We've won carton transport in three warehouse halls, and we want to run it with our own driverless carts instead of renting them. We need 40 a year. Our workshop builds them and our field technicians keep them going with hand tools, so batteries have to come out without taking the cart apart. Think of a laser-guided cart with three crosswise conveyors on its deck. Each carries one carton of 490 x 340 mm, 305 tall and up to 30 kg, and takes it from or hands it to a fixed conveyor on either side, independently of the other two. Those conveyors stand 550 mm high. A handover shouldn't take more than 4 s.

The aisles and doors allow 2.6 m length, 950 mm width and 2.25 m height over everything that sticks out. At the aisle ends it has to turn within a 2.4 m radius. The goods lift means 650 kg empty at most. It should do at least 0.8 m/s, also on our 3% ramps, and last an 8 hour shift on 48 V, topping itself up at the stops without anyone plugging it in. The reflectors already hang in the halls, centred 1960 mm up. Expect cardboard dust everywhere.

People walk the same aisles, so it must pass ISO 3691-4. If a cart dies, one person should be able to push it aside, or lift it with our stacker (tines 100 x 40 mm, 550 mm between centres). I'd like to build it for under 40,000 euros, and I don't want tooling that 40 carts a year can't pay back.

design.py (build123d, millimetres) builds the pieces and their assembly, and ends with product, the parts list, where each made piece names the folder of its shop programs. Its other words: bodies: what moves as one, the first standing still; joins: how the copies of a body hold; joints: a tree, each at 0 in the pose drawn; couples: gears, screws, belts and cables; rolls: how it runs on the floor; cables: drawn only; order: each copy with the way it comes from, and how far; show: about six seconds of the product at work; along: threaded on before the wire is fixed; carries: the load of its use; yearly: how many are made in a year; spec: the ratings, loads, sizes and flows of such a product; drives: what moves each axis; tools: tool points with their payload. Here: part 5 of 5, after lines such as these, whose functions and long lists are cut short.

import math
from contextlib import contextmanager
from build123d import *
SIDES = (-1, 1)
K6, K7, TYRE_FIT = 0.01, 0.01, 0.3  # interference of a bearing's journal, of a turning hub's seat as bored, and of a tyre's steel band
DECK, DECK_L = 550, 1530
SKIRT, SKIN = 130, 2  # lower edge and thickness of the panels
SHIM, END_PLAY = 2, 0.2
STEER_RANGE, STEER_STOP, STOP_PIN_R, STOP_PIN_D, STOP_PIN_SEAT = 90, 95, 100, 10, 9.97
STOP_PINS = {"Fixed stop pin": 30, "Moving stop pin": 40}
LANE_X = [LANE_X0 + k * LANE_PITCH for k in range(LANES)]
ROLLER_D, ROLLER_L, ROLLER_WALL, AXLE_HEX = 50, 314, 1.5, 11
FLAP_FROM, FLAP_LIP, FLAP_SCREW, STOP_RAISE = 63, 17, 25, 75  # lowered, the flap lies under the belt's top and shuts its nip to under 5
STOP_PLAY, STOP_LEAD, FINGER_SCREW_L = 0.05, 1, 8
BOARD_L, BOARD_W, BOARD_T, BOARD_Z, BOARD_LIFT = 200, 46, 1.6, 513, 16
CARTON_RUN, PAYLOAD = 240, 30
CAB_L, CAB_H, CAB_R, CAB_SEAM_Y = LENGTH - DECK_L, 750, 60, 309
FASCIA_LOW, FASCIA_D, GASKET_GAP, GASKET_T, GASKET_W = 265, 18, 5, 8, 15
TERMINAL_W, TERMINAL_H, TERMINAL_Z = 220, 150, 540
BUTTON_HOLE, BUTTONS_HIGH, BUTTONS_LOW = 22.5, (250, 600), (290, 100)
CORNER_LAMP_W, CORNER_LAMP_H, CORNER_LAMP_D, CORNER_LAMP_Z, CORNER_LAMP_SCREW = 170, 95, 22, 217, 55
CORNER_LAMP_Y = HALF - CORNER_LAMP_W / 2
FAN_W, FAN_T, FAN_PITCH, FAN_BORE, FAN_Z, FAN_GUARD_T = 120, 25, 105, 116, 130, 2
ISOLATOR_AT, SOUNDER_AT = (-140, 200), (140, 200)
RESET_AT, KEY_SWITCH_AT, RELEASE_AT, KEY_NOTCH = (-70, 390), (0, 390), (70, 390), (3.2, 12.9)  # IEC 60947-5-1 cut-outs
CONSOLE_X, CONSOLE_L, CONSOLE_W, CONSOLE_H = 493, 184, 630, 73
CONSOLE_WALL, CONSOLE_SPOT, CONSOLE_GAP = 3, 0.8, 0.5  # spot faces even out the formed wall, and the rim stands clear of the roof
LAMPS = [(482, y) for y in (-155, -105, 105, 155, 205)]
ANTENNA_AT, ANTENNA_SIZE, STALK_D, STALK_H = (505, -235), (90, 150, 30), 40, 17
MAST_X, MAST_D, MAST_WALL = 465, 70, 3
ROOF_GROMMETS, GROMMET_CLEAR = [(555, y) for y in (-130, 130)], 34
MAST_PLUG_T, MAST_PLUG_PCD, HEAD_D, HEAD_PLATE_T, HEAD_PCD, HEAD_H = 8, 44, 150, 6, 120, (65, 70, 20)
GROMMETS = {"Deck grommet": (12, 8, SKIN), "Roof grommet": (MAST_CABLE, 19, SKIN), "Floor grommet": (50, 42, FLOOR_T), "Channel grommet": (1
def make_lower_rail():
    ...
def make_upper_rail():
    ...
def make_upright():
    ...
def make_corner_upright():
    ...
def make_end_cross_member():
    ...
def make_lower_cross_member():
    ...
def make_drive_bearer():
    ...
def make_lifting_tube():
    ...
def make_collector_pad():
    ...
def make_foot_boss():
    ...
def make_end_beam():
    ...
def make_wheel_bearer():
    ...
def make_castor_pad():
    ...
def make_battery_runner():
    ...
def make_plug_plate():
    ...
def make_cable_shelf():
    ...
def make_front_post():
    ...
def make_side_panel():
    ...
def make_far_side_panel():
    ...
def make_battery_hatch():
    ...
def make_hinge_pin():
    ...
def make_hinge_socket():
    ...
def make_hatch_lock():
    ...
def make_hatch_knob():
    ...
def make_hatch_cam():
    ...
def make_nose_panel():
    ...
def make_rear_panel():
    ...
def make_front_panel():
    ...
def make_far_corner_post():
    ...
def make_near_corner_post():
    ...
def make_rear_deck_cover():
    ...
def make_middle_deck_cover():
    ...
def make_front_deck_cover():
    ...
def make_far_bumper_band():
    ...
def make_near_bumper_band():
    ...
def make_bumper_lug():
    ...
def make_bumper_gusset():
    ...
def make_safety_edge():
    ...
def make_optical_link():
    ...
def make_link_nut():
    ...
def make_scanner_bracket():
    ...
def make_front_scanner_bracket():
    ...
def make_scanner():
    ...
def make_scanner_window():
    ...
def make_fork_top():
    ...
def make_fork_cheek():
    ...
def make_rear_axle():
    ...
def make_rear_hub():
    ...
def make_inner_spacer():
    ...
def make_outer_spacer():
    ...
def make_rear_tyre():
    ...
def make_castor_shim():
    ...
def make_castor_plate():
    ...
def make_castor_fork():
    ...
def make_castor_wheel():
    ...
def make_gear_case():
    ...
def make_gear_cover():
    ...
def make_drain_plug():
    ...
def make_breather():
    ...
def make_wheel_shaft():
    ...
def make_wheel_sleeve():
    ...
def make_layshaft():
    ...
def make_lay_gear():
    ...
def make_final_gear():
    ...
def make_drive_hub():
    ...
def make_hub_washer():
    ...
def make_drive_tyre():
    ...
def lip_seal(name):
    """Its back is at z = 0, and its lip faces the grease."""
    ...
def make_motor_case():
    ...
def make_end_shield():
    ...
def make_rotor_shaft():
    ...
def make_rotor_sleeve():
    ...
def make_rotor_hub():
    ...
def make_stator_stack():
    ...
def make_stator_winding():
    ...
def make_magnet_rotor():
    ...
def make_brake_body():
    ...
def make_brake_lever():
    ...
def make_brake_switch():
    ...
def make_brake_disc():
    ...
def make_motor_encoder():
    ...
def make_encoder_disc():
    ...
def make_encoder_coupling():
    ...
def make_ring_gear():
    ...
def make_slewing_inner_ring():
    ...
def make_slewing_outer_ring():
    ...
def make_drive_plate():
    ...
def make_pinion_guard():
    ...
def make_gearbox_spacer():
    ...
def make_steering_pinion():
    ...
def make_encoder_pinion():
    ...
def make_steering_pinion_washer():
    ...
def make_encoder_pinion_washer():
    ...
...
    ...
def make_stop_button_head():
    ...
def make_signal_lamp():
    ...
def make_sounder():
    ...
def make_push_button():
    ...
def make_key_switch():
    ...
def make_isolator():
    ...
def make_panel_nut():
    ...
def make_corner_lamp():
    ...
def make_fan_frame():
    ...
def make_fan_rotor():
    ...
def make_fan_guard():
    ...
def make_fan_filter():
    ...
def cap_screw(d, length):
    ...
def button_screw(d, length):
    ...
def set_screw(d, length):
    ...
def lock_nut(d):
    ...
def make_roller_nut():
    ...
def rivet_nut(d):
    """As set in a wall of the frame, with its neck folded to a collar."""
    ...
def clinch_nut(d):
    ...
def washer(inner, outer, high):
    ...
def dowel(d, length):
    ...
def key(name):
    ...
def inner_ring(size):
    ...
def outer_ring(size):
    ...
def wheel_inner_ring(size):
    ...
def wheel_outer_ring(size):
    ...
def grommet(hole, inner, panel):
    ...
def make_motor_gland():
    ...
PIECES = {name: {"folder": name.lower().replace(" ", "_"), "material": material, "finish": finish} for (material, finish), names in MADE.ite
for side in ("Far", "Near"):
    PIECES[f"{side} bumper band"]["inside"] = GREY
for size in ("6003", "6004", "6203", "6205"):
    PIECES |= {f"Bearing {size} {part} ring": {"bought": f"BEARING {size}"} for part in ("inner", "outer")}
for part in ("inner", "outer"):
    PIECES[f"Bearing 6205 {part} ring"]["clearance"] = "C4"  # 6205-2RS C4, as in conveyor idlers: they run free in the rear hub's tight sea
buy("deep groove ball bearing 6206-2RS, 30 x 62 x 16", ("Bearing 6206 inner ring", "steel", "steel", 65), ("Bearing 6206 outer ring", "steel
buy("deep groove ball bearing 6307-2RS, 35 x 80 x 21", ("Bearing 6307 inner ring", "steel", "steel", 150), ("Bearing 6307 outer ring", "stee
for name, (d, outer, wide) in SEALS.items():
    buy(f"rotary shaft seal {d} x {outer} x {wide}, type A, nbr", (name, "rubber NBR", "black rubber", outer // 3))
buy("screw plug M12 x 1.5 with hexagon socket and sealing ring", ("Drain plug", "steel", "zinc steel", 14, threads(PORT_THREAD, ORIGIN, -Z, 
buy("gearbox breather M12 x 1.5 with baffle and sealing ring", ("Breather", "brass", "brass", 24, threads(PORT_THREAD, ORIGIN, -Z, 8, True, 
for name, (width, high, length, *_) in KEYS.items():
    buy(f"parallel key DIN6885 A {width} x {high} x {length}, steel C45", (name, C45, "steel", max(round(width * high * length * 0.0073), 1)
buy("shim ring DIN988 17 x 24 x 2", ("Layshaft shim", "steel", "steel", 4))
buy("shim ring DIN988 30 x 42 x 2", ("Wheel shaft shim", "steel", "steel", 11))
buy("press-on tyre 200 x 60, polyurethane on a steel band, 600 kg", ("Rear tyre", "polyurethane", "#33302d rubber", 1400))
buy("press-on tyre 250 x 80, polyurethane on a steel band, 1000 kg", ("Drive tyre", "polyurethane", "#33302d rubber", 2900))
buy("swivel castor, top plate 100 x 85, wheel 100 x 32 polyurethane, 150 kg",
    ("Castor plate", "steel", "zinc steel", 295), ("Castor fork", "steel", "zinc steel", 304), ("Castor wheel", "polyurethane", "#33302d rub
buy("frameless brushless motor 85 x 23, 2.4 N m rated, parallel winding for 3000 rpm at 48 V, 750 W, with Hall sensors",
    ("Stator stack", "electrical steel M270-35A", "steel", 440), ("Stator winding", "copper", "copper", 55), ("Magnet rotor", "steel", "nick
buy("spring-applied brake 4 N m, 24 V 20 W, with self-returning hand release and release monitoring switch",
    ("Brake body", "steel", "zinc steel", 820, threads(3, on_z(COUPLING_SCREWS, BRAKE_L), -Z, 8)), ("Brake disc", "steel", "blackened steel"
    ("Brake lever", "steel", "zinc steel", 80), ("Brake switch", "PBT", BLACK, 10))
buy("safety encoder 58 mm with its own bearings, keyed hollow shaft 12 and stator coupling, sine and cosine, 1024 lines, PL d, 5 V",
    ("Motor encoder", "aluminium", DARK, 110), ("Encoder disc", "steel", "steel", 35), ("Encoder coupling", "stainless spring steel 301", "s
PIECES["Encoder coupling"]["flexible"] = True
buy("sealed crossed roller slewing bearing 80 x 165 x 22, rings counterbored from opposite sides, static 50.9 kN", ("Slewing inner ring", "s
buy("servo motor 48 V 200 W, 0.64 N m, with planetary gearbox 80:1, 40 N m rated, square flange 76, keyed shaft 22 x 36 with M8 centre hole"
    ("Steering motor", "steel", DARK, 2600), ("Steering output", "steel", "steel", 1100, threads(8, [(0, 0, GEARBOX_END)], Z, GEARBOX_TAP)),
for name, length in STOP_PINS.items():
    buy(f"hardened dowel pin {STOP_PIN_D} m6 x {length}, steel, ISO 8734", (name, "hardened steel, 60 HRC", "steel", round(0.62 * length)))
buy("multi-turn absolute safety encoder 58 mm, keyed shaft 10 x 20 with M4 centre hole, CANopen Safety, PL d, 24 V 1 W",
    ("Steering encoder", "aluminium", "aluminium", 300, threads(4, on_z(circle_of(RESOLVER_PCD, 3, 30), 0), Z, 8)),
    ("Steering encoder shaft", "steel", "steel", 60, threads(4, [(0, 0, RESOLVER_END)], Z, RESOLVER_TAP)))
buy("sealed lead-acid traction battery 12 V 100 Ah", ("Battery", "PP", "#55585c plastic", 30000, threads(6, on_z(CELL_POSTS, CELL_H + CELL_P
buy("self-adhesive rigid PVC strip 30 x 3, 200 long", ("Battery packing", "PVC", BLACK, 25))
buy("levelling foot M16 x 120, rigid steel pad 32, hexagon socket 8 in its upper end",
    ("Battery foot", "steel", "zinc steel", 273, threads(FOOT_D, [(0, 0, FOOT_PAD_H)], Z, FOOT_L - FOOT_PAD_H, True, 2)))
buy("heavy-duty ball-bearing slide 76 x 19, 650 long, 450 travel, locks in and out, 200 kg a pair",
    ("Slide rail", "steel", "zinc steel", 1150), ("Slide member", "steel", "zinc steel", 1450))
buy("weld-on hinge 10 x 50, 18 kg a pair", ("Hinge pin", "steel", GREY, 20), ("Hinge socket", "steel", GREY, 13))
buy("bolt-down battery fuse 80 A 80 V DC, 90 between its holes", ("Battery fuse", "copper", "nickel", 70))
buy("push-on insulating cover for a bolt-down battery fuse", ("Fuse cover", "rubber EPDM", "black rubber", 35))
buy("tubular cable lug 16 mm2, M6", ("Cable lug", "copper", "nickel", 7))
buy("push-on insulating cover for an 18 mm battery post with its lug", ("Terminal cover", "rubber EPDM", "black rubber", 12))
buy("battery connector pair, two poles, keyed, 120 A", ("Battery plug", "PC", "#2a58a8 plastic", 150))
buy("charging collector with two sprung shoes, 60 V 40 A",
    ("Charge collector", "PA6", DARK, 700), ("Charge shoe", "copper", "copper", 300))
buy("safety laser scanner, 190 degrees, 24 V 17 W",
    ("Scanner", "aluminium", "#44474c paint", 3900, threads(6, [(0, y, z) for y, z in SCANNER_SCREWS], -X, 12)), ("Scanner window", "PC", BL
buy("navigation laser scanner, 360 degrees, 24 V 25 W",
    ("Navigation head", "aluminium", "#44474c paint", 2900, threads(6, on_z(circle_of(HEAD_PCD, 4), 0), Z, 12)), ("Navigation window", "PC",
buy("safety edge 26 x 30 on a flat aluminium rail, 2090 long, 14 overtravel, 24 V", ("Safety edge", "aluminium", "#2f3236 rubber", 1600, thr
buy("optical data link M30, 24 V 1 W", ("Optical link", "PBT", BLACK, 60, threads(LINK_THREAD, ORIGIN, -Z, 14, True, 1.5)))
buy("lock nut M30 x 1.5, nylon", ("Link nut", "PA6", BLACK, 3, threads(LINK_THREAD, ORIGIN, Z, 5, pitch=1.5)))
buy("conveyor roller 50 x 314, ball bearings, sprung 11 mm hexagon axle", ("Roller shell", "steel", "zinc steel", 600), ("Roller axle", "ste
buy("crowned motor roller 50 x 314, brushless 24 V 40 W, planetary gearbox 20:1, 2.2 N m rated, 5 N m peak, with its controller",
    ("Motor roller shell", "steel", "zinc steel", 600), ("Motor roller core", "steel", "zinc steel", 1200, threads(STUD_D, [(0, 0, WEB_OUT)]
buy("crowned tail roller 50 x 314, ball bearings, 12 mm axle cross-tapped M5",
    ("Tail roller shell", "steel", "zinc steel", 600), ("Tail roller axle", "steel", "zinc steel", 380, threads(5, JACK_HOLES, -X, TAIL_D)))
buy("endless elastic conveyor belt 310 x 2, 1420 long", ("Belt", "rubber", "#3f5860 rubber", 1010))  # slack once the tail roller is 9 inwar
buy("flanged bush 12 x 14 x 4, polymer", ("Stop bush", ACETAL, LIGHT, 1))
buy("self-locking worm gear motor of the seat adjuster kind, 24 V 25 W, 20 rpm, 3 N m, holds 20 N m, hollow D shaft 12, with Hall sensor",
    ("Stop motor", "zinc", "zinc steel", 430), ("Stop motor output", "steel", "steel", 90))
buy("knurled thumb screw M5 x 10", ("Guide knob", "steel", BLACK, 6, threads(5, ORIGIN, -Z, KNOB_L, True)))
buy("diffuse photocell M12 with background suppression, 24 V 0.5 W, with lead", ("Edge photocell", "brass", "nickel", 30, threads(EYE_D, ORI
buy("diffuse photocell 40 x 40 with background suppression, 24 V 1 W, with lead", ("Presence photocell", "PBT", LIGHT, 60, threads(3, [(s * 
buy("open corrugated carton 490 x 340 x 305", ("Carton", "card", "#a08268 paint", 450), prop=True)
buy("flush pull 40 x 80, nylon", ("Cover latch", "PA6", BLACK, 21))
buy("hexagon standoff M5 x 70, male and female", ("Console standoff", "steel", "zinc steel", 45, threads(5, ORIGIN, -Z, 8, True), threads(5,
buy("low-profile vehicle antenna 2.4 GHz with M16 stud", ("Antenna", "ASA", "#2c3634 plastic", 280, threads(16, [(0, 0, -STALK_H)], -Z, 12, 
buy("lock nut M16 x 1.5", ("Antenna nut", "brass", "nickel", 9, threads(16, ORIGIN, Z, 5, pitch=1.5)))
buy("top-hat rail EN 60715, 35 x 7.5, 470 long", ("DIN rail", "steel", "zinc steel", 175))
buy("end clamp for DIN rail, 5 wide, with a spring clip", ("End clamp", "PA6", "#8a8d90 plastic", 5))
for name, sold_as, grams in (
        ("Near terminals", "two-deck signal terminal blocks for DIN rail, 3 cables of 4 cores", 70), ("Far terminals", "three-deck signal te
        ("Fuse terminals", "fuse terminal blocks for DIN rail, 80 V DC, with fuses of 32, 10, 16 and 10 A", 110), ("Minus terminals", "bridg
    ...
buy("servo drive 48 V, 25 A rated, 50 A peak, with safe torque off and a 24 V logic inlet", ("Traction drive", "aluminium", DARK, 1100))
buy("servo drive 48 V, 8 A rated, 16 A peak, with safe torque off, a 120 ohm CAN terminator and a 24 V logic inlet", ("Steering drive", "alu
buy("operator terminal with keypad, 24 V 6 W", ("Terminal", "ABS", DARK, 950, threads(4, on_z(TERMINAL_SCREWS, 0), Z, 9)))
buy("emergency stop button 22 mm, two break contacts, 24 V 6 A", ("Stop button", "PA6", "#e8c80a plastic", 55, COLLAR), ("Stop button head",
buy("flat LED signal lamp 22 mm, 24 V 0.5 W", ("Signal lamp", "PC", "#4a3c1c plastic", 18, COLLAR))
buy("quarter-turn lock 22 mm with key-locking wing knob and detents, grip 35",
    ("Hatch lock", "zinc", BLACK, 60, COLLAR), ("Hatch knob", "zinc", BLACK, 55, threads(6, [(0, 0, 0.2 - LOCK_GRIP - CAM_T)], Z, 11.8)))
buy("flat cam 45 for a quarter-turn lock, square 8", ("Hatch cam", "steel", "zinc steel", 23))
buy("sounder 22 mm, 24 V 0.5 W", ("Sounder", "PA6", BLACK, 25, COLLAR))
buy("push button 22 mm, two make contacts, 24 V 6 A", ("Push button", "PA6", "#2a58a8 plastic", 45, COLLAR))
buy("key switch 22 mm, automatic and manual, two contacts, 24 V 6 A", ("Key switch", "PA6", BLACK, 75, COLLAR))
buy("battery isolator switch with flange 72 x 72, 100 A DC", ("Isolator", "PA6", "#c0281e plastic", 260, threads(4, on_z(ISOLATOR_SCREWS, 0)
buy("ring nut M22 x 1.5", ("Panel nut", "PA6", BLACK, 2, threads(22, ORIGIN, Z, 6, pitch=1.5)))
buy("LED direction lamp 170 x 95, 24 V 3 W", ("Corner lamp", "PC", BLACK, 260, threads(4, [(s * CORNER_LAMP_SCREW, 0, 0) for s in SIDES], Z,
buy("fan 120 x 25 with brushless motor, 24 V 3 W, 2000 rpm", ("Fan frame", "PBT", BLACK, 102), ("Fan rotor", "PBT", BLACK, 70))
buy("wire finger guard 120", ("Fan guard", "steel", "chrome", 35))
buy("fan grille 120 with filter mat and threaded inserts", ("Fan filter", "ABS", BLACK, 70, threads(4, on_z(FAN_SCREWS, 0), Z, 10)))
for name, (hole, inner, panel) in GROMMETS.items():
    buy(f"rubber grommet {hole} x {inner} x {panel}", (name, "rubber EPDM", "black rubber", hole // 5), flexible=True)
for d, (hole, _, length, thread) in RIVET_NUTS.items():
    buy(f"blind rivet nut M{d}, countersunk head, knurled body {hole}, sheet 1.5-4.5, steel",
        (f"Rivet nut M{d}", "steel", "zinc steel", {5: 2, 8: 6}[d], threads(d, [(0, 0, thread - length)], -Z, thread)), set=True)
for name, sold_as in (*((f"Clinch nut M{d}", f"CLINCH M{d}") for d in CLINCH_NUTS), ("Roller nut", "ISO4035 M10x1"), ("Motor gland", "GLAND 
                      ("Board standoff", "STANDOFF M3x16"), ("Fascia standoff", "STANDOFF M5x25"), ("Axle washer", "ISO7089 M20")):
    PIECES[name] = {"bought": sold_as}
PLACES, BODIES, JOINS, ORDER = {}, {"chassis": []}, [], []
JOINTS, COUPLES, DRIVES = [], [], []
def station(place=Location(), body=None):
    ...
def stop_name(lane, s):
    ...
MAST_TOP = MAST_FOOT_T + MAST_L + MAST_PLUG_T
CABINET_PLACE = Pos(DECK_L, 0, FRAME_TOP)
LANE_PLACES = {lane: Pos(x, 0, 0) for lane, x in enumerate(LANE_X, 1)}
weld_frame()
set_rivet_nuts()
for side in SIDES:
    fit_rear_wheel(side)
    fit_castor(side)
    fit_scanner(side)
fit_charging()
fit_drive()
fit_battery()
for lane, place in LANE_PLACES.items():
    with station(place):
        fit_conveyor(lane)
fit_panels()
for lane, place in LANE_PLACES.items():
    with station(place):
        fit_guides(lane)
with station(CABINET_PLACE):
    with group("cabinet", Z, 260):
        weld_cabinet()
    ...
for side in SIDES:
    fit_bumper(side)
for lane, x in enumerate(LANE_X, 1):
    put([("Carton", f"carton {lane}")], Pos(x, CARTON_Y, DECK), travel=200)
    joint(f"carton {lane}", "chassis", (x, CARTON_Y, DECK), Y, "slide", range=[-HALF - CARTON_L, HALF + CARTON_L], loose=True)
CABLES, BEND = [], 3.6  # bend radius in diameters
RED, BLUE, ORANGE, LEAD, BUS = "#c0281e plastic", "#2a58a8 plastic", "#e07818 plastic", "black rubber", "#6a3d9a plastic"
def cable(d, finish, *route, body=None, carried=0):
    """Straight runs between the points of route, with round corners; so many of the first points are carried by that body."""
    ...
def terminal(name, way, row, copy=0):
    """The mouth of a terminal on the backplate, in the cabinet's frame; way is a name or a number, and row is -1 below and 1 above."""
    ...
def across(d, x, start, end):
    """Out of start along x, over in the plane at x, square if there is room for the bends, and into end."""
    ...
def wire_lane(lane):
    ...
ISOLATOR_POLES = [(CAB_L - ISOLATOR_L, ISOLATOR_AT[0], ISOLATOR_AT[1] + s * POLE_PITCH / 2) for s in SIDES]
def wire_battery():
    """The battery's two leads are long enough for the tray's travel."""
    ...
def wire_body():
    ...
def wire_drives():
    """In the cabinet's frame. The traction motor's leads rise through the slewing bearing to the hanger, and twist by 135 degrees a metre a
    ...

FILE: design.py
def wire_cabinet():
    face, low, high = CAB_L + GASKET_GAP + FASCIA_D + SKIN, BUTTONS_LOW, BUTTONS_HIGH
    near, far, fuses, minus, logic = (f"{name} terminals" for name in ("Near", "Far", "Fuse", "Minus", "Logic"))
    safety, computer, outputs, precharge = "Safety controller", "Vehicle computer", "IO module", "Precharge module"
    for d, finish, x, start, end in (
            # 48 V plus, live
            (8, RED, 300, ISOLATOR_POLES[1], terminal("Main fuse", 0, -1)),
            (8, RED, 125, terminal("Main fuse", 0, 1), terminal("Contactor", 1, 1)),
            (5, RED, 135, terminal(fuses, "charging", 1), terminal("Contactor", 0, -1, 2)),
            (5, RED, 170, terminal("Contactor", 0, 1, 2), terminal("Main fuse", 1, 1)),
            (4, RED, 120, terminal("Main fuse", 2, 1), terminal(fuses, "logic", 1)),
            (4, RED, 150, terminal(fuses, "logic", -1), terminal("Logic converter", 0, -1)),
            # 48 V plus, switched
            (8, RED, 125, terminal("Contactor", 0, -1), terminal("Contactor", 1, -1, 1)),
            (4, RED, 115, terminal("Contactor", 0, -1, 1), terminal(precharge, 0, -1)),
            (4, RED, 115, terminal(precharge, 0, 1), terminal("Contactor", 0, 1, 1)),
            (8, RED, 130, terminal("Contactor", 1, 1, 1), terminal("Traction drive", 8, 1)),
            (4, RED, 170, terminal("Traction drive", 9, 1), terminal(fuses, "steering", 1)),
            (4, RED, 75, terminal(fuses, "steering", -1), terminal("Steering drive", 0, 1)),
            (5, RED, 190, terminal("Contactor", 0, 1, 1), terminal(fuses, "conveyors", 1)),
            (5, RED, 158, terminal(fuses, "conveyors", -1), terminal("Conveyor converter", 0, -1)),
            # 48 V minus
            (8, BLUE, 100, terminal(minus, 0, 1), terminal("Traction drive", 3, -1)),
            (4, BLUE, 90, terminal(minus, 1, 1), terminal("Steering drive", 1, -1)),
            (4, BLUE, 142, terminal(minus, 2, 1), terminal("Logic converter", 1, -1)),
            (5, BLUE, 165, terminal(minus, 2, -1), terminal("Conveyor converter", 1, -1)),
            # 24 V, two cores each: the conveyors' rail, then the logic rail that is never switched
            (7, LEAD, 174, terminal("Conveyor converter", 6, -1), terminal("Lane terminals", 1, 1)),
            (6, LEAD, 140, terminal("Logic converter", 2, -1), terminal(logic, 2, 1)),
            (4, LEAD, 182, terminal(logic, 0, 1), terminal(computer, 9, -1)),
            (4, LEAD, 187, terminal(logic, 1, 1), terminal("Radio", 1, -1)),
            (4, LEAD, 152, terminal(logic, 3, 1), terminal(safety, 9, -1)),
            (4, LEAD, 80, terminal(logic, 4, 1), terminal("Bus terminals", 2, 1)),
            (4, LEAD, 110, terminal(logic, 0, -1), terminal("Brake relay", 0, -1)),
            (4, LEAD, 118, terminal(logic, 1, -1), terminal("Traction drive", 7, -1)),
            (4, LEAD, 105, terminal(logic, 2, -1), terminal("Steering drive", 2, -1)),
            (4, LEAD, 170, terminal(logic, 4, -1), terminal(outputs, 5, -1)),
            # edges and scanners to the safety controller, optical links and the lanes' bus to the computer
            (4, LEAD, 192, terminal(near, "edge", 1), terminal(safety, 4, -1)),
            (4, LEAD, 160, terminal(far, "edge", 1), terminal(safety, 5, -1)),
            (7, LEAD, 168, terminal(far, "rear scanner", 1), terminal(safety, 6, -1)),
            (7, LEAD, 177, terminal(far, "front scanner", 1), terminal(safety, 7, -1)),
            (4, LEAD, 140, terminal(near, "rear link", 1), terminal(computer, 0, -1)),
            (4, LEAD, 146, terminal(near, "front link", 1), terminal(computer, 1, -1)),
            (4, LEAD, 185, terminal(far, "rear link", 1), terminal(computer, 4, -1)),
            (4, LEAD, 190, terminal(far, "front link", 1), terminal(computer, 5, -1)),
            (5, BUS, 150, terminal("Bus terminals", 0, 1), terminal(computer, 8, -1)),
            # the safety controller's outputs with their feedback contacts, and the drives' own speed and angle
            (4, LEAD, 170, terminal(safety, 0, -1), terminal("Contactor", 2, 1)),
            (4, LEAD, 170, terminal(safety, 1, -1), terminal("Contactor", 2, 1, 1)),
            (4, LEAD, 155, terminal(safety, 2, -1), terminal("Contactor", 2, 1, 2)),
            (4, LEAD, 180, terminal(safety, 3, -1), terminal(precharge, 2, 1)),
            (5, LEAD, 200, terminal(safety, 8, -1), terminal("Brake relay", 2, 1)),
            (4, LEAD, 210, terminal(safety, 12, -1), terminal("Traction drive", 1, 1)),
            (4, LEAD, 165, terminal(safety, 13, -1), terminal("Steering drive", 9, 1)),
            (5, BUS, 175, terminal(safety, 8, 1), terminal("Traction drive", 8, -1)),
            (5, BUS, 183, terminal(safety, 9, 1), terminal("Steering drive", 6, 1)),
            # buses
            (5, BUS, 115, terminal(computer, 3, -1), terminal("Traction drive", 3, 1)),
            (5, BUS, 115, terminal("Traction drive", 6, 1), terminal("Steering drive", 3, 1)),
            (5, BUS, 115, terminal(computer, 8, 1), terminal("Radio", 0, 1)),
            (5, BUS, 150, terminal(computer, 7, 1), terminal(safety, 0, 1)),
            (5, BUS, 255, terminal(outputs, 4, -1), terminal(safety, 6, 1)),
            # controls on the front end
            (4, LEAD, 320, (face - 47, *RESET_AT), terminal(safety, 4, 1)),
            (4, LEAD, 330, (face - 47, *KEY_SWITCH_AT), terminal(safety, 5, 1)),
            (4, LEAD, 340, (face - 47, *RELEASE_AT), terminal(safety, 7, 1)),
            (5, LEAD, 300, terminal(safety, 10, -1), (CAB_L - 47, -low[0], low[1])),
            (5, LEAD, 300, terminal(safety, 11, -1), (CAB_L - 47, low[0], low[1])),
            (5, LEAD, 300, (face - 47, -high[0], high[1]), terminal(safety, 2, 1)),
            (5, LEAD, 300, terminal(safety, 3, 1), (face - 47, high[0], high[1])),
            (6, BUS, 300, (face - 40, 0, TERMINAL_Z), terminal(computer, 6, -1)),
            (4, LEAD, 300, (CAB_L - 42, *SOUNDER_AT), terminal(outputs, 2, -1)),
            (4, LEAD, 300, (CAB_L, -CORNER_LAMP_Y, CORNER_LAMP_Z), terminal(outputs, 0, -1)),
            (4, LEAD, 300, (CAB_L, CORNER_LAMP_Y, CORNER_LAMP_Z), terminal(outputs, 3, -1)),
            (4, LEAD, 310, (CAB_L - SKIN - FAN_T, FAN_W / 2 - 3, FAN_Z + 36), terminal(outputs, 1, -1))):
        cable(d, finish, *across(d, x, start, end))

    def from_roof(d, finish, z, end, *route):
        x, y, _ = route[-1]
        cable(d, finish, *route, (x, y, z), (260, end.Y, z), (190, end.Y, end.Z), end)

    top, (x, y) = CAB_H + CONSOLE_H - CONSOLE_SPOT, ROOF_GROMMETS[1]
    from_roof(8, LEAD, 640, terminal(computer, 5, 1), (MAST_X, 0, CAB_H + MAST_TOP + HEAD_PLATE_T + 2))
    from_roof(4, LEAD, 652, terminal("Radio", 2, 1), (*ANTENNA_AT, top - 12), (*ANTENNA_AT, CAB_H + 30), (x + 5, -y, CAB_H + 30))
    for way, (u, v) in enumerate(LAMPS):
        side = math.copysign(y, v)
        from_roof(3, LEAD, 682 - 5 * way, terminal(outputs, way, 1), (u, v, top - 36), (u, v, CAB_H + 18), (x - 3, side + (v - side) / 12, CAB_H + 18))


for lane in LANE_PLACES:
    wire_lane(lane)
wire_battery()
wire_body()
with station(CABINET_PLACE):
    wire_drives()
    wire_cabinet()


def placed(name, piece):
    return [place * piece for place in PLACES[name]]


if __name__ == "__main__":
    assembly = Compound(children=[
        *placed("Lower rail", make_lower_rail()),  # Lower rail
        *placed("Lower cross member", make_lower_cross_member()),  # Lower cross member
        *placed("Lifting tube", make_lifting_tube()),  # Lifting tube
        *placed("Collector pad", make_collector_pad()),  # Collector pad
        *placed("Foot boss", make_foot_boss()),  # Foot boss
        *placed("Wheel bearer", make_wheel_bearer()),  # Wheel bearer
        *placed("Battery runner", make_battery_runner()),  # Battery runner
        *placed("Clinch nut M6", clinch_nut(6)),  # Clinch nut M6
        *placed("Upright", make_upright()),  # Upright
        *placed("Upper rail", make_upper_rail()),  # Upper rail
        *placed("Corner upright", make_corner_upright()),  # Corner upright
        *placed("Cable shelf", make_cable_shelf()),  # Cable shelf
        *placed("Front post", make_front_post()),  # Front post
        *placed("End cross member", make_end_cross_member()),  # End cross member
        *placed("Drive bearer", make_drive_bearer()),  # Drive bearer
        *placed("End beam", make_end_beam()),  # End beam
        *placed("Castor pad", make_castor_pad()),  # Castor pad
        *placed("Bumper gusset", make_bumper_gusset()),  # Bumper gusset
        *placed("Plug plate", make_plug_plate()),  # Plug plate
        *placed("Rivet nut M5", rivet_nut(5)),  # Rivet nut M5
        *placed("Rivet nut M8", rivet_nut(8)),  # Rivet nut M8
        *placed("Fork top", make_fork_top()),  # Fork top
        *placed("Fork cheek", make_fork_cheek()),  # Fork cheek
        *placed("Dowel 8x16", dowel(8, 16)),  # Dowel 8x16
        *placed("Rear hub", make_rear_hub()),  # Rear hub
        *placed("Rear tyre", make_rear_tyre()),  # Rear tyre
        *placed("Bearing 6205 inner ring", inner_ring("6205")),  # Bearing 6205 inner ring
        *placed("Bearing 6205 outer ring", outer_ring("6205")),  # Bearing 6205 outer ring
        *placed("Inner spacer", make_inner_spacer()),  # Inner spacer
        *placed("Outer spacer", make_outer_spacer()),  # Outer spacer
        *placed("Rear axle", make_rear_axle()),  # Rear axle
        *placed("Axle washer", washer(21, 37, 3)),  # Axle washer
        *placed("Lock nut M20", lock_nut(20)),  # Lock nut M20
        *placed("Cap screw M12x20", cap_screw(12, 20)),  # Cap screw M12x20
        *placed("Castor shim", make_castor_shim()),  # Castor shim
        *placed("Castor plate", make_castor_plate()),  # Castor plate
        *placed("Castor fork", make_castor_fork()),  # Castor fork
        *placed("Castor wheel", make_castor_wheel()),  # Castor wheel
        *placed("Cap screw M8x16", cap_screw(8, 16)),  # Cap screw M8x16
        *placed("Scanner bracket", make_scanner_bracket()),  # Scanner bracket
        *placed("Front scanner bracket", make_front_scanner_bracket()),  # Front scanner bracket
        *placed("Scanner", make_scanner()),  # Scanner
        *placed("Scanner window", make_scanner_window()),  # Scanner window
        *placed("Cap screw M6x12", cap_screw(6, 12)),  # Cap screw M6x12
        *placed("Charge collector", make_charge_collector()),  # Charge collector
        *placed("Charge shoe", make_charge_shoe()),  # Charge shoe
        *placed("Battery plug", make_battery_plug()),  # Battery plug
        *placed("Cap screw M5x30", cap_screw(5, 30)),  # Cap screw M5x30
        *placed("Cap screw M5x35", cap_screw(5, 35)),  # Cap screw M5x35
        *placed("Gear case", make_gear_case()),  # Gear case
        *placed("Shaft seal", lip_seal("Shaft seal")),  # Shaft seal
        *placed("Motor case", make_motor_case()),  # Motor case
        *placed("Stator stack", make_stator_stack()),  # Stator stack
        *placed("Stator winding", make_stator_winding()),  # Stator winding
        *placed("Rotor shaft", make_rotor_shaft()),  # Rotor shaft
        *placed("Rotor sleeve", make_rotor_sleeve()),  # Rotor sleeve
        *placed("Motor seal", lip_seal("Motor seal")),  # Motor seal
        *placed("Bearing 6004 inner ring", inner_ring("6004")),  # Bearing 6004 inner ring
        *placed("Bearing 6004 outer ring", outer_ring("6004")),  # Bearing 6004 outer ring
        *placed("Rotor hub", make_rotor_hub()),  # Rotor hub
        *placed("Magnet rotor", make_magnet_rotor()),  # Magnet rotor
        *placed("Bearing 6003 inner ring", inner_ring("6003")),  # Bearing 6003 inner ring
        *placed("Bearing 6003 outer ring", outer_ring("6003")),  # Bearing 6003 outer ring
        *placed("End shield", make_end_shield()),  # End shield
        *placed("Cap screw M4x20", cap_screw(4, 20)),  # Cap screw M4x20
        *placed("Brake key", key("Brake key")),  # Brake key
        *placed("Brake body", make_brake_body()),  # Brake body
        *placed("Brake disc", make_brake_disc()),  # Brake disc
        *placed("Brake lever", make_brake_lever()),  # Brake lever
        *placed("Brake switch", make_brake_switch()),  # Brake switch
        *placed("Cap screw M4x45", cap_screw(4, 45)),  # Cap screw M4x45
        *placed("Encoder disc", make_encoder_disc()),  # Encoder disc
        *placed("Motor encoder", make_motor_encoder()),  # Motor encoder
        *placed("Encoder coupling", make_encoder_coupling()),  # Encoder coupling
        *placed("Motor encoder key", key("Motor encoder key")),  # Motor encoder key
        *placed("Cap screw M3x6", cap_screw(3, 6)),  # Cap screw M3x6
        *placed("Motor gland", make_motor_gland()),  # Motor gland
        *placed("Cap screw M6x20", cap_screw(6, 20)),  # Cap screw M6x20
        *placed("Bearing 6206 inner ring", wheel_inner_ring("6206")),  # Bearing 6206 inner ring
        *placed("Bearing 6206 outer ring", wheel_outer_ring("6206")),  # Bearing 6206 outer ring
        *placed("Bearing 6307 inner ring", wheel_inner_ring("6307")),  # Bearing 6307 inner ring
        *placed("Bearing 6307 outer ring", wheel_outer_ring("6307")),  # Bearing 6307 outer ring
        *placed("Layshaft", make_layshaft()),  # Layshaft
        *placed("Lay gear key", key("Lay gear key")),  # Lay gear key
        *placed("Lay gear", make_lay_gear()),  # Lay gear
        *placed("Layshaft shim", washer(17.1, 24, SHIM)),  # Layshaft shim
        *placed("Bearing 6203 inner ring", inner_ring("6203")),  # Bearing 6203 inner ring
        *placed("Bearing 6203 outer ring", outer_ring("6203")),  # Bearing 6203 outer ring
        *placed("Wheel shaft", make_wheel_shaft()),  # Wheel shaft
        *placed("Final gear key", key("Final gear key")),  # Final gear key
        *placed("Final gear", make_final_gear()),  # Final gear
        *placed("Wheel shaft shim", washer(30.1, 42, SHIM)),  # Wheel shaft shim
        *placed("Dowel 8x24", dowel(8, 24)),  # Dowel 8x24
        *placed("Gear cover", make_gear_cover()),  # Gear cover
        *placed("Cap screw M6x35", cap_screw(6, 35)),  # Cap screw M6x35
        *placed("Drain plug", make_drain_plug()),  # Drain plug
        *placed("Breather", make_breather()),  # Breather
        *placed("Wheel sleeve", make_wheel_sleeve()),  # Wheel sleeve
        *placed("Wheel key", key("Wheel key")),  # Wheel key
        *placed("Drive hub", make_drive_hub()),  # Drive hub
        *placed("Drive tyre", make_drive_tyre()),  # Drive tyre
        *placed("Hub washer", make_hub_washer()),  # Hub washer
        *placed("Cap screw M12x35", cap_screw(12, 35)),  # Cap screw M12x35
        *placed("Ring gear", make_ring_gear()),  # Ring gear
        *placed("Cap screw M10x30", cap_screw(10, 30)),  # Cap screw M10x30
        *placed("Moving stop pin", dowel(STOP_PIN_D + K6, STOP_PINS["Moving stop pin"])),  # Moving stop pin
        *placed("Drive plate", make_drive_plate()),  # Drive plate
        *placed("Pinion guard", make_pinion_guard()),  # Pinion guard
        *placed("Slewing outer ring", make_slewing_outer_ring()),  # Slewing outer ring
        *placed("Slewing inner ring", make_slewing_inner_ring()),  # Slewing inner ring
        *placed("Cap screw M5x25", cap_screw(5, 25)),  # Cap screw M5x25
        *placed("Fixed stop pin", dowel(STOP_PIN_D + K6, STOP_PINS["Fixed stop pin"])),  # Fixed stop pin
        *placed("Gearbox spacer", make_gearbox_spacer()),  # Gearbox spacer
        *placed("Steering motor", make_steering_motor()),  # Steering motor
        *placed("Steering output", make_steering_output()),  # Steering output
        *placed("Steering rotor", make_steering_rotor()),  # Steering rotor
        *placed("Steering key", key("Steering key")),  # Steering key
        *placed("Steering pinion", make_steering_pinion()),  # Steering pinion
        *placed("Steering pinion washer", make_steering_pinion_washer()),  # Steering pinion washer
        *placed("Button screw M8x20", button_screw(8, 20)),  # Button screw M8x20
        *placed("Cap screw M6x30", cap_screw(6, 30)),  # Cap screw M6x30
        *placed("Steering encoder", make_steering_encoder()),  # Steering encoder
        *placed("Steering encoder shaft", make_steering_encoder_shaft()),  # Steering encoder shaft
        *placed("Cap screw M4x12", cap_screw(4, 12)),  # Cap screw M4x12
        *placed("Steering encoder key", key("Steering encoder key")),  # Steering encoder key
        *placed("Encoder pinion", make_encoder_pinion()),  # Encoder pinion
        *placed("Encoder pinion washer", make_encoder_pinion_washer()),  # Encoder pinion washer
        *placed("Button screw M4x12", button_screw(4, 12)),  # Button screw M4x12
        *placed("Cap screw M10x35", cap_screw(10, 35)),  # Cap screw M10x35
        *placed("Slide rail", make_slide_rail()),  # Slide rail
        *placed("Slide member", make_slide_member()),  # Slide member
        *placed("Battery tray", make_battery_tray()),  # Battery tray
        *placed("Battery rod", make_battery_rod()),  # Battery rod
        *placed("Tray handle", make_tray_handle()),  # Tray handle
        *placed("Battery packing", make_battery_packing()),  # Battery packing
        *placed("Battery", make_battery()),  # Battery
        *placed("Battery clamp", make_battery_clamp()),  # Battery clamp
        *placed("Lock nut M8", lock_nut(8)),  # Lock nut M8
        *placed("Battery fuse", make_battery_fuse()),  # Battery fuse
        *placed("Cap screw M6x10", cap_screw(6, 10)),  # Cap screw M6x10
        *placed("Fuse cover", make_fuse_cover()),  # Fuse cover
        *placed("Cable lug", make_cable_lug()),  # Cable lug
        *placed("Terminal cover", make_terminal_cover()),  # Terminal cover
        *placed("Battery foot", make_battery_foot()),  # Battery foot
        *placed("Conveyor channel", make_conveyor_channel()),  # Conveyor channel
        *placed("Rear conveyor channel", make_rear_conveyor_channel()),  # Rear conveyor channel
        *placed("Jack lug", make_jack_lug()),  # Jack lug
        *placed("Stop bush", make_stop_bush()),  # Stop bush
        *placed("Clinch nut M5", clinch_nut(5)),  # Clinch nut M5
        *placed("Conveyor tie", make_conveyor_tie()),  # Conveyor tie
        *placed("Motor roller core", make_motor_roller_core()),  # Motor roller core
        *placed("Motor roller shell", make_motor_roller_shell()),  # Motor roller shell
        *placed("Roller axle", make_roller_axle()),  # Roller axle
        *placed("Roller shell", make_roller_shell()),  # Roller shell
        *placed("Tail roller axle", make_tail_roller_axle()),  # Tail roller axle
        *placed("Tail roller shell", make_motor_roller_shell()),  # Tail roller shell
        *placed("Belt", make_belt()),  # Belt
        *placed("Stop finger", make_stop_finger()),  # Stop finger
        *placed("Stop shaft", make_stop_shaft()),  # Stop shaft
        *placed("Stop flap", make_stop_flap()),  # Stop flap
        *placed("Button screw M4x10", button_screw(4, 10)),  # Button screw M4x10
        *placed("Set screw M4x8", set_screw(4, FINGER_SCREW_L)),  # Set screw M4x8
        *placed("Board standoff", washer(3, 4.2, BOARD_LIFT)),  # Board standoff
        *placed("Roller nut", make_roller_nut()),  # Roller nut
        *placed("Stop motor", make_stop_motor()),  # Stop motor
        *placed("Stop motor output", make_stop_motor_output()),  # Stop motor output
        *placed("Cap screw M3x45", cap_screw(3, 45)),  # Cap screw M3x45
        *placed("Lane board", make_lane_board()),  # Lane board
        *placed("Cap screw M3x8", cap_screw(3, 8)),  # Cap screw M3x8
        *placed("Cap screw M8x20", cap_screw(8, 20)),  # Cap screw M8x20
        *placed("Side panel", make_side_panel()),  # Side panel
        *placed("Far side panel", make_far_side_panel()),  # Far side panel
        *placed("Battery hatch", make_battery_hatch()),  # Battery hatch
        *placed("Hinge pin", make_hinge_pin()),  # Hinge pin
        *placed("Hinge socket", make_hinge_socket()),  # Hinge socket
        *placed("Hatch lock", make_hatch_lock()),  # Hatch lock
        *placed("Hatch knob", make_hatch_knob()),  # Hatch knob
        *placed("Hatch cam", make_hatch_cam()),  # Hatch cam
        *placed("Nose panel", make_nose_panel()),  # Nose panel
        *placed("Button screw M5x16", button_screw(5, 16)),  # Button screw M5x16
        *placed("Rear panel", make_rear_panel()),  # Rear panel
        *placed("Front panel", make_front_panel()),  # Front panel
        *placed("Near corner post", make_near_corner_post()),  # Near corner post
        *placed("Button screw M5x20", button_screw(5, 20)),  # Button screw M5x20
        *placed("Far corner post", make_far_corner_post()),  # Far corner post
        *placed("Rear deck cover", make_rear_deck_cover()),  # Rear deck cover
        *placed("Middle deck cover", make_middle_deck_cover()),  # Middle deck cover
        *placed("Front deck cover", make_front_deck_cover()),  # Front deck cover
        *placed("Guide bracket", make_guide_bracket()),  # Guide bracket
        *placed("Cap screw M5x16", cap_screw(5, 16)),  # Cap screw M5x16
        *placed("Guide rail", make_guide_rail()),  # Guide rail
        *placed("Guide stem", make_guide_stem()),  # Guide stem
        *placed("Guide knob", make_guide_knob()),  # Guide knob
        *placed("Deck grommet", grommet(*GROMMETS["Deck grommet"])),  # Deck grommet
        *placed("Channel grommet", grommet(*GROMMETS["Channel grommet"])),  # Channel grommet
        *placed("Edge photocell", make_edge_photocell()),  # Edge photocell
        *placed("Sensor bracket", make_sensor_bracket()),  # Sensor bracket
        *placed("Button screw M5x12", button_screw(5, 12)),  # Button screw M5x12
        *placed("Presence photocell", make_presence_photocell()),  # Presence photocell
        *placed("Cap screw M3x12", cap_screw(3, 12)),  # Cap screw M3x12
        *placed("Cabinet floor", make_cabinet_floor()),  # Cabinet floor
        *placed("Latch keeper", make_latch_keeper()),  # Latch keeper
        *placed("Cabinet hood", make_cabinet_hood()),  # Cabinet hood
        *placed("Wall stiffener", make_wall_stiffener()),  # Wall stiffener
        *placed("Cover gutter", make_cover_gutter()),  # Cover gutter
        *placed("Mast rib", make_mast_rib()),  # Mast rib
        *placed("Mast pad", make_mast_pad()),  # Mast pad
        *placed("Cable hanger", make_cable_hanger()),  # Cable hanger
        *placed("Near cabinet side", make_near_cabinet_side()),  # Near cabinet side
        *placed("Far cabinet side", make_far_cabinet_side()),  # Far cabinet side
        *placed("End wall", make_end_wall()),  # End wall
        *placed("Fascia standoff", washer(5, 7.1, 25)),  # Fascia standoff
        *placed("Floor grommet", grommet(*GROMMETS["Floor grommet"])),  # Floor grommet
        *placed("Roof grommet", grommet(*GROMMETS["Roof grommet"])),  # Roof grommet
        *placed("Stop button", make_stop_button()),  # Stop button
        *placed("Stop button head", make_stop_button_head()),  # Stop button head
        *placed("Panel nut", make_panel_nut()),  # Panel nut
        *placed("Isolator", make_isolator()),  # Isolator
        *placed("Sounder", make_sounder()),  # Sounder
        *placed("Corner lamp", make_corner_lamp()),  # Corner lamp
        *placed("Cap screw M4x10", cap_screw(4, 10)),  # Cap screw M4x10
        *placed("Fan filter", make_fan_filter()),  # Fan filter
        *placed("Fan frame", make_fan_frame()),  # Fan frame
        *placed("Fan rotor", make_fan_rotor()),  # Fan rotor
        *placed("Fan guard", make_fan_guard()),  # Fan guard
        *placed("Cap screw M4x35", cap_screw(4, 35)),  # Cap screw M4x35
        *placed("Backplate", make_backplate()),  # Backplate
        *placed("Clinch nut M4", clinch_nut(4)),  # Clinch nut M4
        *placed("DIN rail", make_din_rail()),  # DIN rail
        *placed("Button screw M5x8", button_screw(5, 8)),  # Button screw M5x8
        *placed("Near terminals", din_module("Near terminals")),  # Near terminals
        *placed("End clamp", make_end_clamp()),  # End clamp
        *placed("Lane terminals", din_module("Lane terminals")),  # Lane terminals
        *placed("Fuse terminals", din_module("Fuse terminals")),  # Fuse terminals
        *placed("Minus terminals", din_module("Minus terminals")),  # Minus terminals
        *placed("Logic terminals", din_module("Logic terminals")),  # Logic terminals
        *placed("Bus terminals", din_module("Bus terminals")),  # Bus terminals
        *placed("Far terminals", din_module("Far terminals")),  # Far terminals
        *placed("Main fuse", din_module("Main fuse")),  # Main fuse
        *placed("Precharge module", din_module("Precharge module")),  # Precharge module
        *placed("Brake relay", din_module("Brake relay")),  # Brake relay
        *placed("Contactor", din_module("Contactor")),  # Contactor
        *placed("Logic converter", din_module("Logic converter")),  # Logic converter
        *placed("Conveyor converter", din_module("Conveyor converter")),  # Conveyor converter
        *placed("Vehicle computer", din_module("Vehicle computer")),  # Vehicle computer
        *placed("Radio", din_module("Radio")),  # Radio
        *placed("Safety controller", din_module("Safety controller")),  # Safety controller

        *placed("IO module", din_module("IO module")),  # IO module
        *placed("Traction drive", servo_drive("Traction drive")),  # Traction drive
        *placed("Steering drive", servo_drive("Steering drive")),  # Steering drive
        *placed("Fascia gasket", make_fascia_gasket()),  # Fascia gasket
        *placed("Fascia", make_fascia()),  # Fascia
        *placed("Fascia rim", make_fascia_rim()),  # Fascia rim
        *placed("Terminal", make_terminal()),  # Terminal
        *placed("Push button", make_push_button()),  # Push button
        *placed("Key switch", make_key_switch()),  # Key switch
        *placed("Button screw M5x10", button_screw(5, 10)),  # Button screw M5x10
        *placed("Mast foot", make_mast_foot()),  # Mast foot
        *placed("Mast", make_mast()),  # Mast
        *placed("Mast plug", make_mast_plug()),  # Mast plug
        *placed("Console standoff", make_console_standoff()),  # Console standoff
        *placed("Console", make_console()),  # Console
        *placed("Signal lamp", make_signal_lamp()),  # Signal lamp
        *placed("Antenna stalk", make_antenna_stalk()),  # Antenna stalk
        *placed("Antenna", make_antenna()),  # Antenna
        *placed("Antenna nut", make_antenna_nut()),  # Antenna nut
        *placed("Head plate", make_head_plate()),  # Head plate
        *placed("Navigation head", make_navigation_head()),  # Navigation head
        *placed("Navigation window", make_navigation_window()),  # Navigation window
        *placed("Cap screw M6x16", cap_screw(6, 16)),  # Cap screw M6x16
        *placed("Name plate", make_name_plate()),  # Name plate
        *placed("Side cover", make_side_cover()),  # Side cover
        *placed("Cover cheek", make_cover_cheek()),  # Cover cheek
        *placed("Cover tongue", make_cover_tongue()),  # Cover tongue
        *placed("Cover latch", make_cover_latch()),  # Cover latch
        *placed("Button screw M6x10", button_screw(6, 10)),  # Button screw M6x10
        *placed("Near bumper band", make_near_bumper_band()),  # Near bumper band
        *placed("Bumper lug", make_bumper_lug()),  # Bumper lug
        *placed("Optical link", make_optical_link()),  # Optical link
        *placed("Link nut", make_link_nut()),  # Link nut
        *placed("Safety edge", make_safety_edge()),  # Safety edge
        *placed("Cap screw M8x25", cap_screw(8, 25)),  # Cap screw M8x25
        *placed("Far bumper band", make_far_bumper_band()),  # Far bumper band
        *placed("Carton", make_carton()),  # Carton
    ])

BELT_MM = math.pi * ROLLER_D / 360  # carton's travel for a degree of the rollers
STOPS_UP, STOPS_DOWN = ({stop_name(lane, s): angle for lane in LANE_PLACES for s in SIDES} for angle in (STOP_RAISE, 0))


def convey(mm):
    """The outer lanes hand over to the near side, the middle one to the far side."""
    runs = {lane: mm * (-1) ** lane for lane in LANE_PLACES}
    return {f"carton {lane}": run for lane, run in runs.items()} | {f"conveyor {lane}": round(-run / BELT_MM) for lane, run in runs.items()}


product = {
    "name": "Three-lane conveyor AGV",
    "yearly": 40,
    "pieces": PIECES,
    "bodies": BODIES,
    "joins": JOINS,
    "joints": JOINTS,
    "couples": COUPLES,
    "drives": DRIVES,
    "rolls": {"along": [1, 0, 0], "wheels": [["traction", "Drive tyre-1"], ["near rear wheel", "Rear tyre-1"], ["far rear wheel", "Rear tyre-2"]], "driven_by": "traction"},
    "tools": [{"on": f"Belt-{lane}", "at": [x, 0, DECK], "payload_kg": PAYLOAD} for lane, x in enumerate(LANE_X, 1)],
    "carries": [{"on": [f"Belt-{lane}"], "newtons": 10 * PAYLOAD} for lane in LANE_PLACES],
    # 48 V: four 12 V 100 Ah blocks in series with an 80 A fuse between them, plug, isolator and 63 A fuse, on 16 mm2. Every post is covered, and neither
    #   pole touches the frame. Battery, collector, both drives and both converters return on the bridged minus terminals.
    # Charging, 25 A on 2 x 4 mm2: collector, 32 A fuse terminal, third contactor, main fuse. The shoes are dead until the safety controller closes it.
    # 48 V switched: two contactors in series, to the conveyors' converter and on 16 mm2 to the traction drive (25 A, 50 A peak);
    #   from there on 2.5 mm2 through a 10 A fuse terminal to the steering drive (8 A, 16 A peak).
    #   The first contactor closes without load, the precharge module then bridges the second through 10 ohm (5 A)
    #   for half a second, and the second closes. Every motor that moves the vehicle or its load hangs on this rail, and no logic or sensor does.
    # 24 V logic, 10 A converter behind a 10 A fuse terminal, ahead of the contactors, 7.5 A in all. From the logic terminals: vehicle computer (with
    #   terminal, navigation head and four optical links), safety controller (with scanners, edges and both safety encoders), I/O module, radio,
    #   brake relay, the logic of both servo drives, and through the bus terminals and bus leads the lane boards' logic.
    # 24 V conveyors, 20 A converter on the switched rail behind a 16 A fuse terminal: from the lane terminals 8 A and 2 x 1 mm2 to each lane board, fused
    #   there at 6.3 A. Each board's chopper burns what its roller feeds back, from 26.5 V.
    # Traction motor (21 A, 44 A peak) with Hall sensors (orange, 3 x 2.5 mm2): the traction drive, through the slewing bearing.
    # Traction encoder (violet): the safety controller, which feeds it and passes its signal on to the drive.
    # Brake (black, 0.8 A): 24 V logic through both contacts of the brake relay, which only the safety controller closes. Its switch (black): the safety
    #   controller, which gives no torque unless the switch has shown the brake on with the relay open, and then off with it closed. At each start-up and
    #   each charge the drive also pulls against the shut brake with 120 N m, and the encoder must stand still.
    # Steering motor (orange) and its feedback (violet): the steering drive. Steering encoder (violet): the safety controller.
    # The lanes' bus is terminated in the computer and the bus terminals, the drives' bus in the computer and the steering drive.
    # Each lane board, on CAN at 125 kbit/s by the bus terminals: motor roller (3 A peak), two stop motors (a DRV8871 each, 1 A).
    # Six stop buttons, the rear two in series with the far one low on the front, and both safety edges (by the near and the far terminals): the safety controller. At any of them it opens the brake relay, takes both
    #   drives' torque off (STO), and opens both contactors and the precharge relay, which stops the conveyors too; the load stops lock where they stand.
    # Two scanners (by the far terminals): the safety controller. It opens the brake relay and takes both drives' torque off, and the contactors stay shut;
    #   the vehicle goes on 2 s after the field is clear.
    # The safety controller trips if either safety encoder differs from its drive's own motor feedback. It switches the scanners' fields by speed, direction
    #   and angle, and trips if the nose swings sideways faster than 0.1 m/s: 0.1 s of reaction and the braking then take 11.3 of the edge's 14 of overtravel.
    # Reset button, key switch and release button: the safety controller. After a stop button or an edge nothing restarts without the reset; in manual,
    #   the release button lifts the brake while it is held. With a flat battery, the brake's own lever behind a nose panel lifts it while it is held.
    # Five signal lamps, two corner lamps, sounder and fan: the I/O module. Antenna: the radio. Navigation head: the computer, down the mast.
    "cables": CABLES,
    "order": ORDER,
    "show": [{"move": STOPS_UP, "seconds": 0.8},
             {"move": {"traction": 200}, "seconds": 1.4},
             {"move": {"steering": 60}, "seconds": 0.7},
             {"move": {"steering": -45}, "seconds": 0.8},
             {"move": {"steering": 0} | STOPS_DOWN, "seconds": 0.8},
             {"move": convey(CARTON_RUN), "seconds": 1.2},
             {"move": convey(0), "seconds": 1.2}],
    "spec": {"grams": 490000, "volts": 48, "run_hours": 8},
}
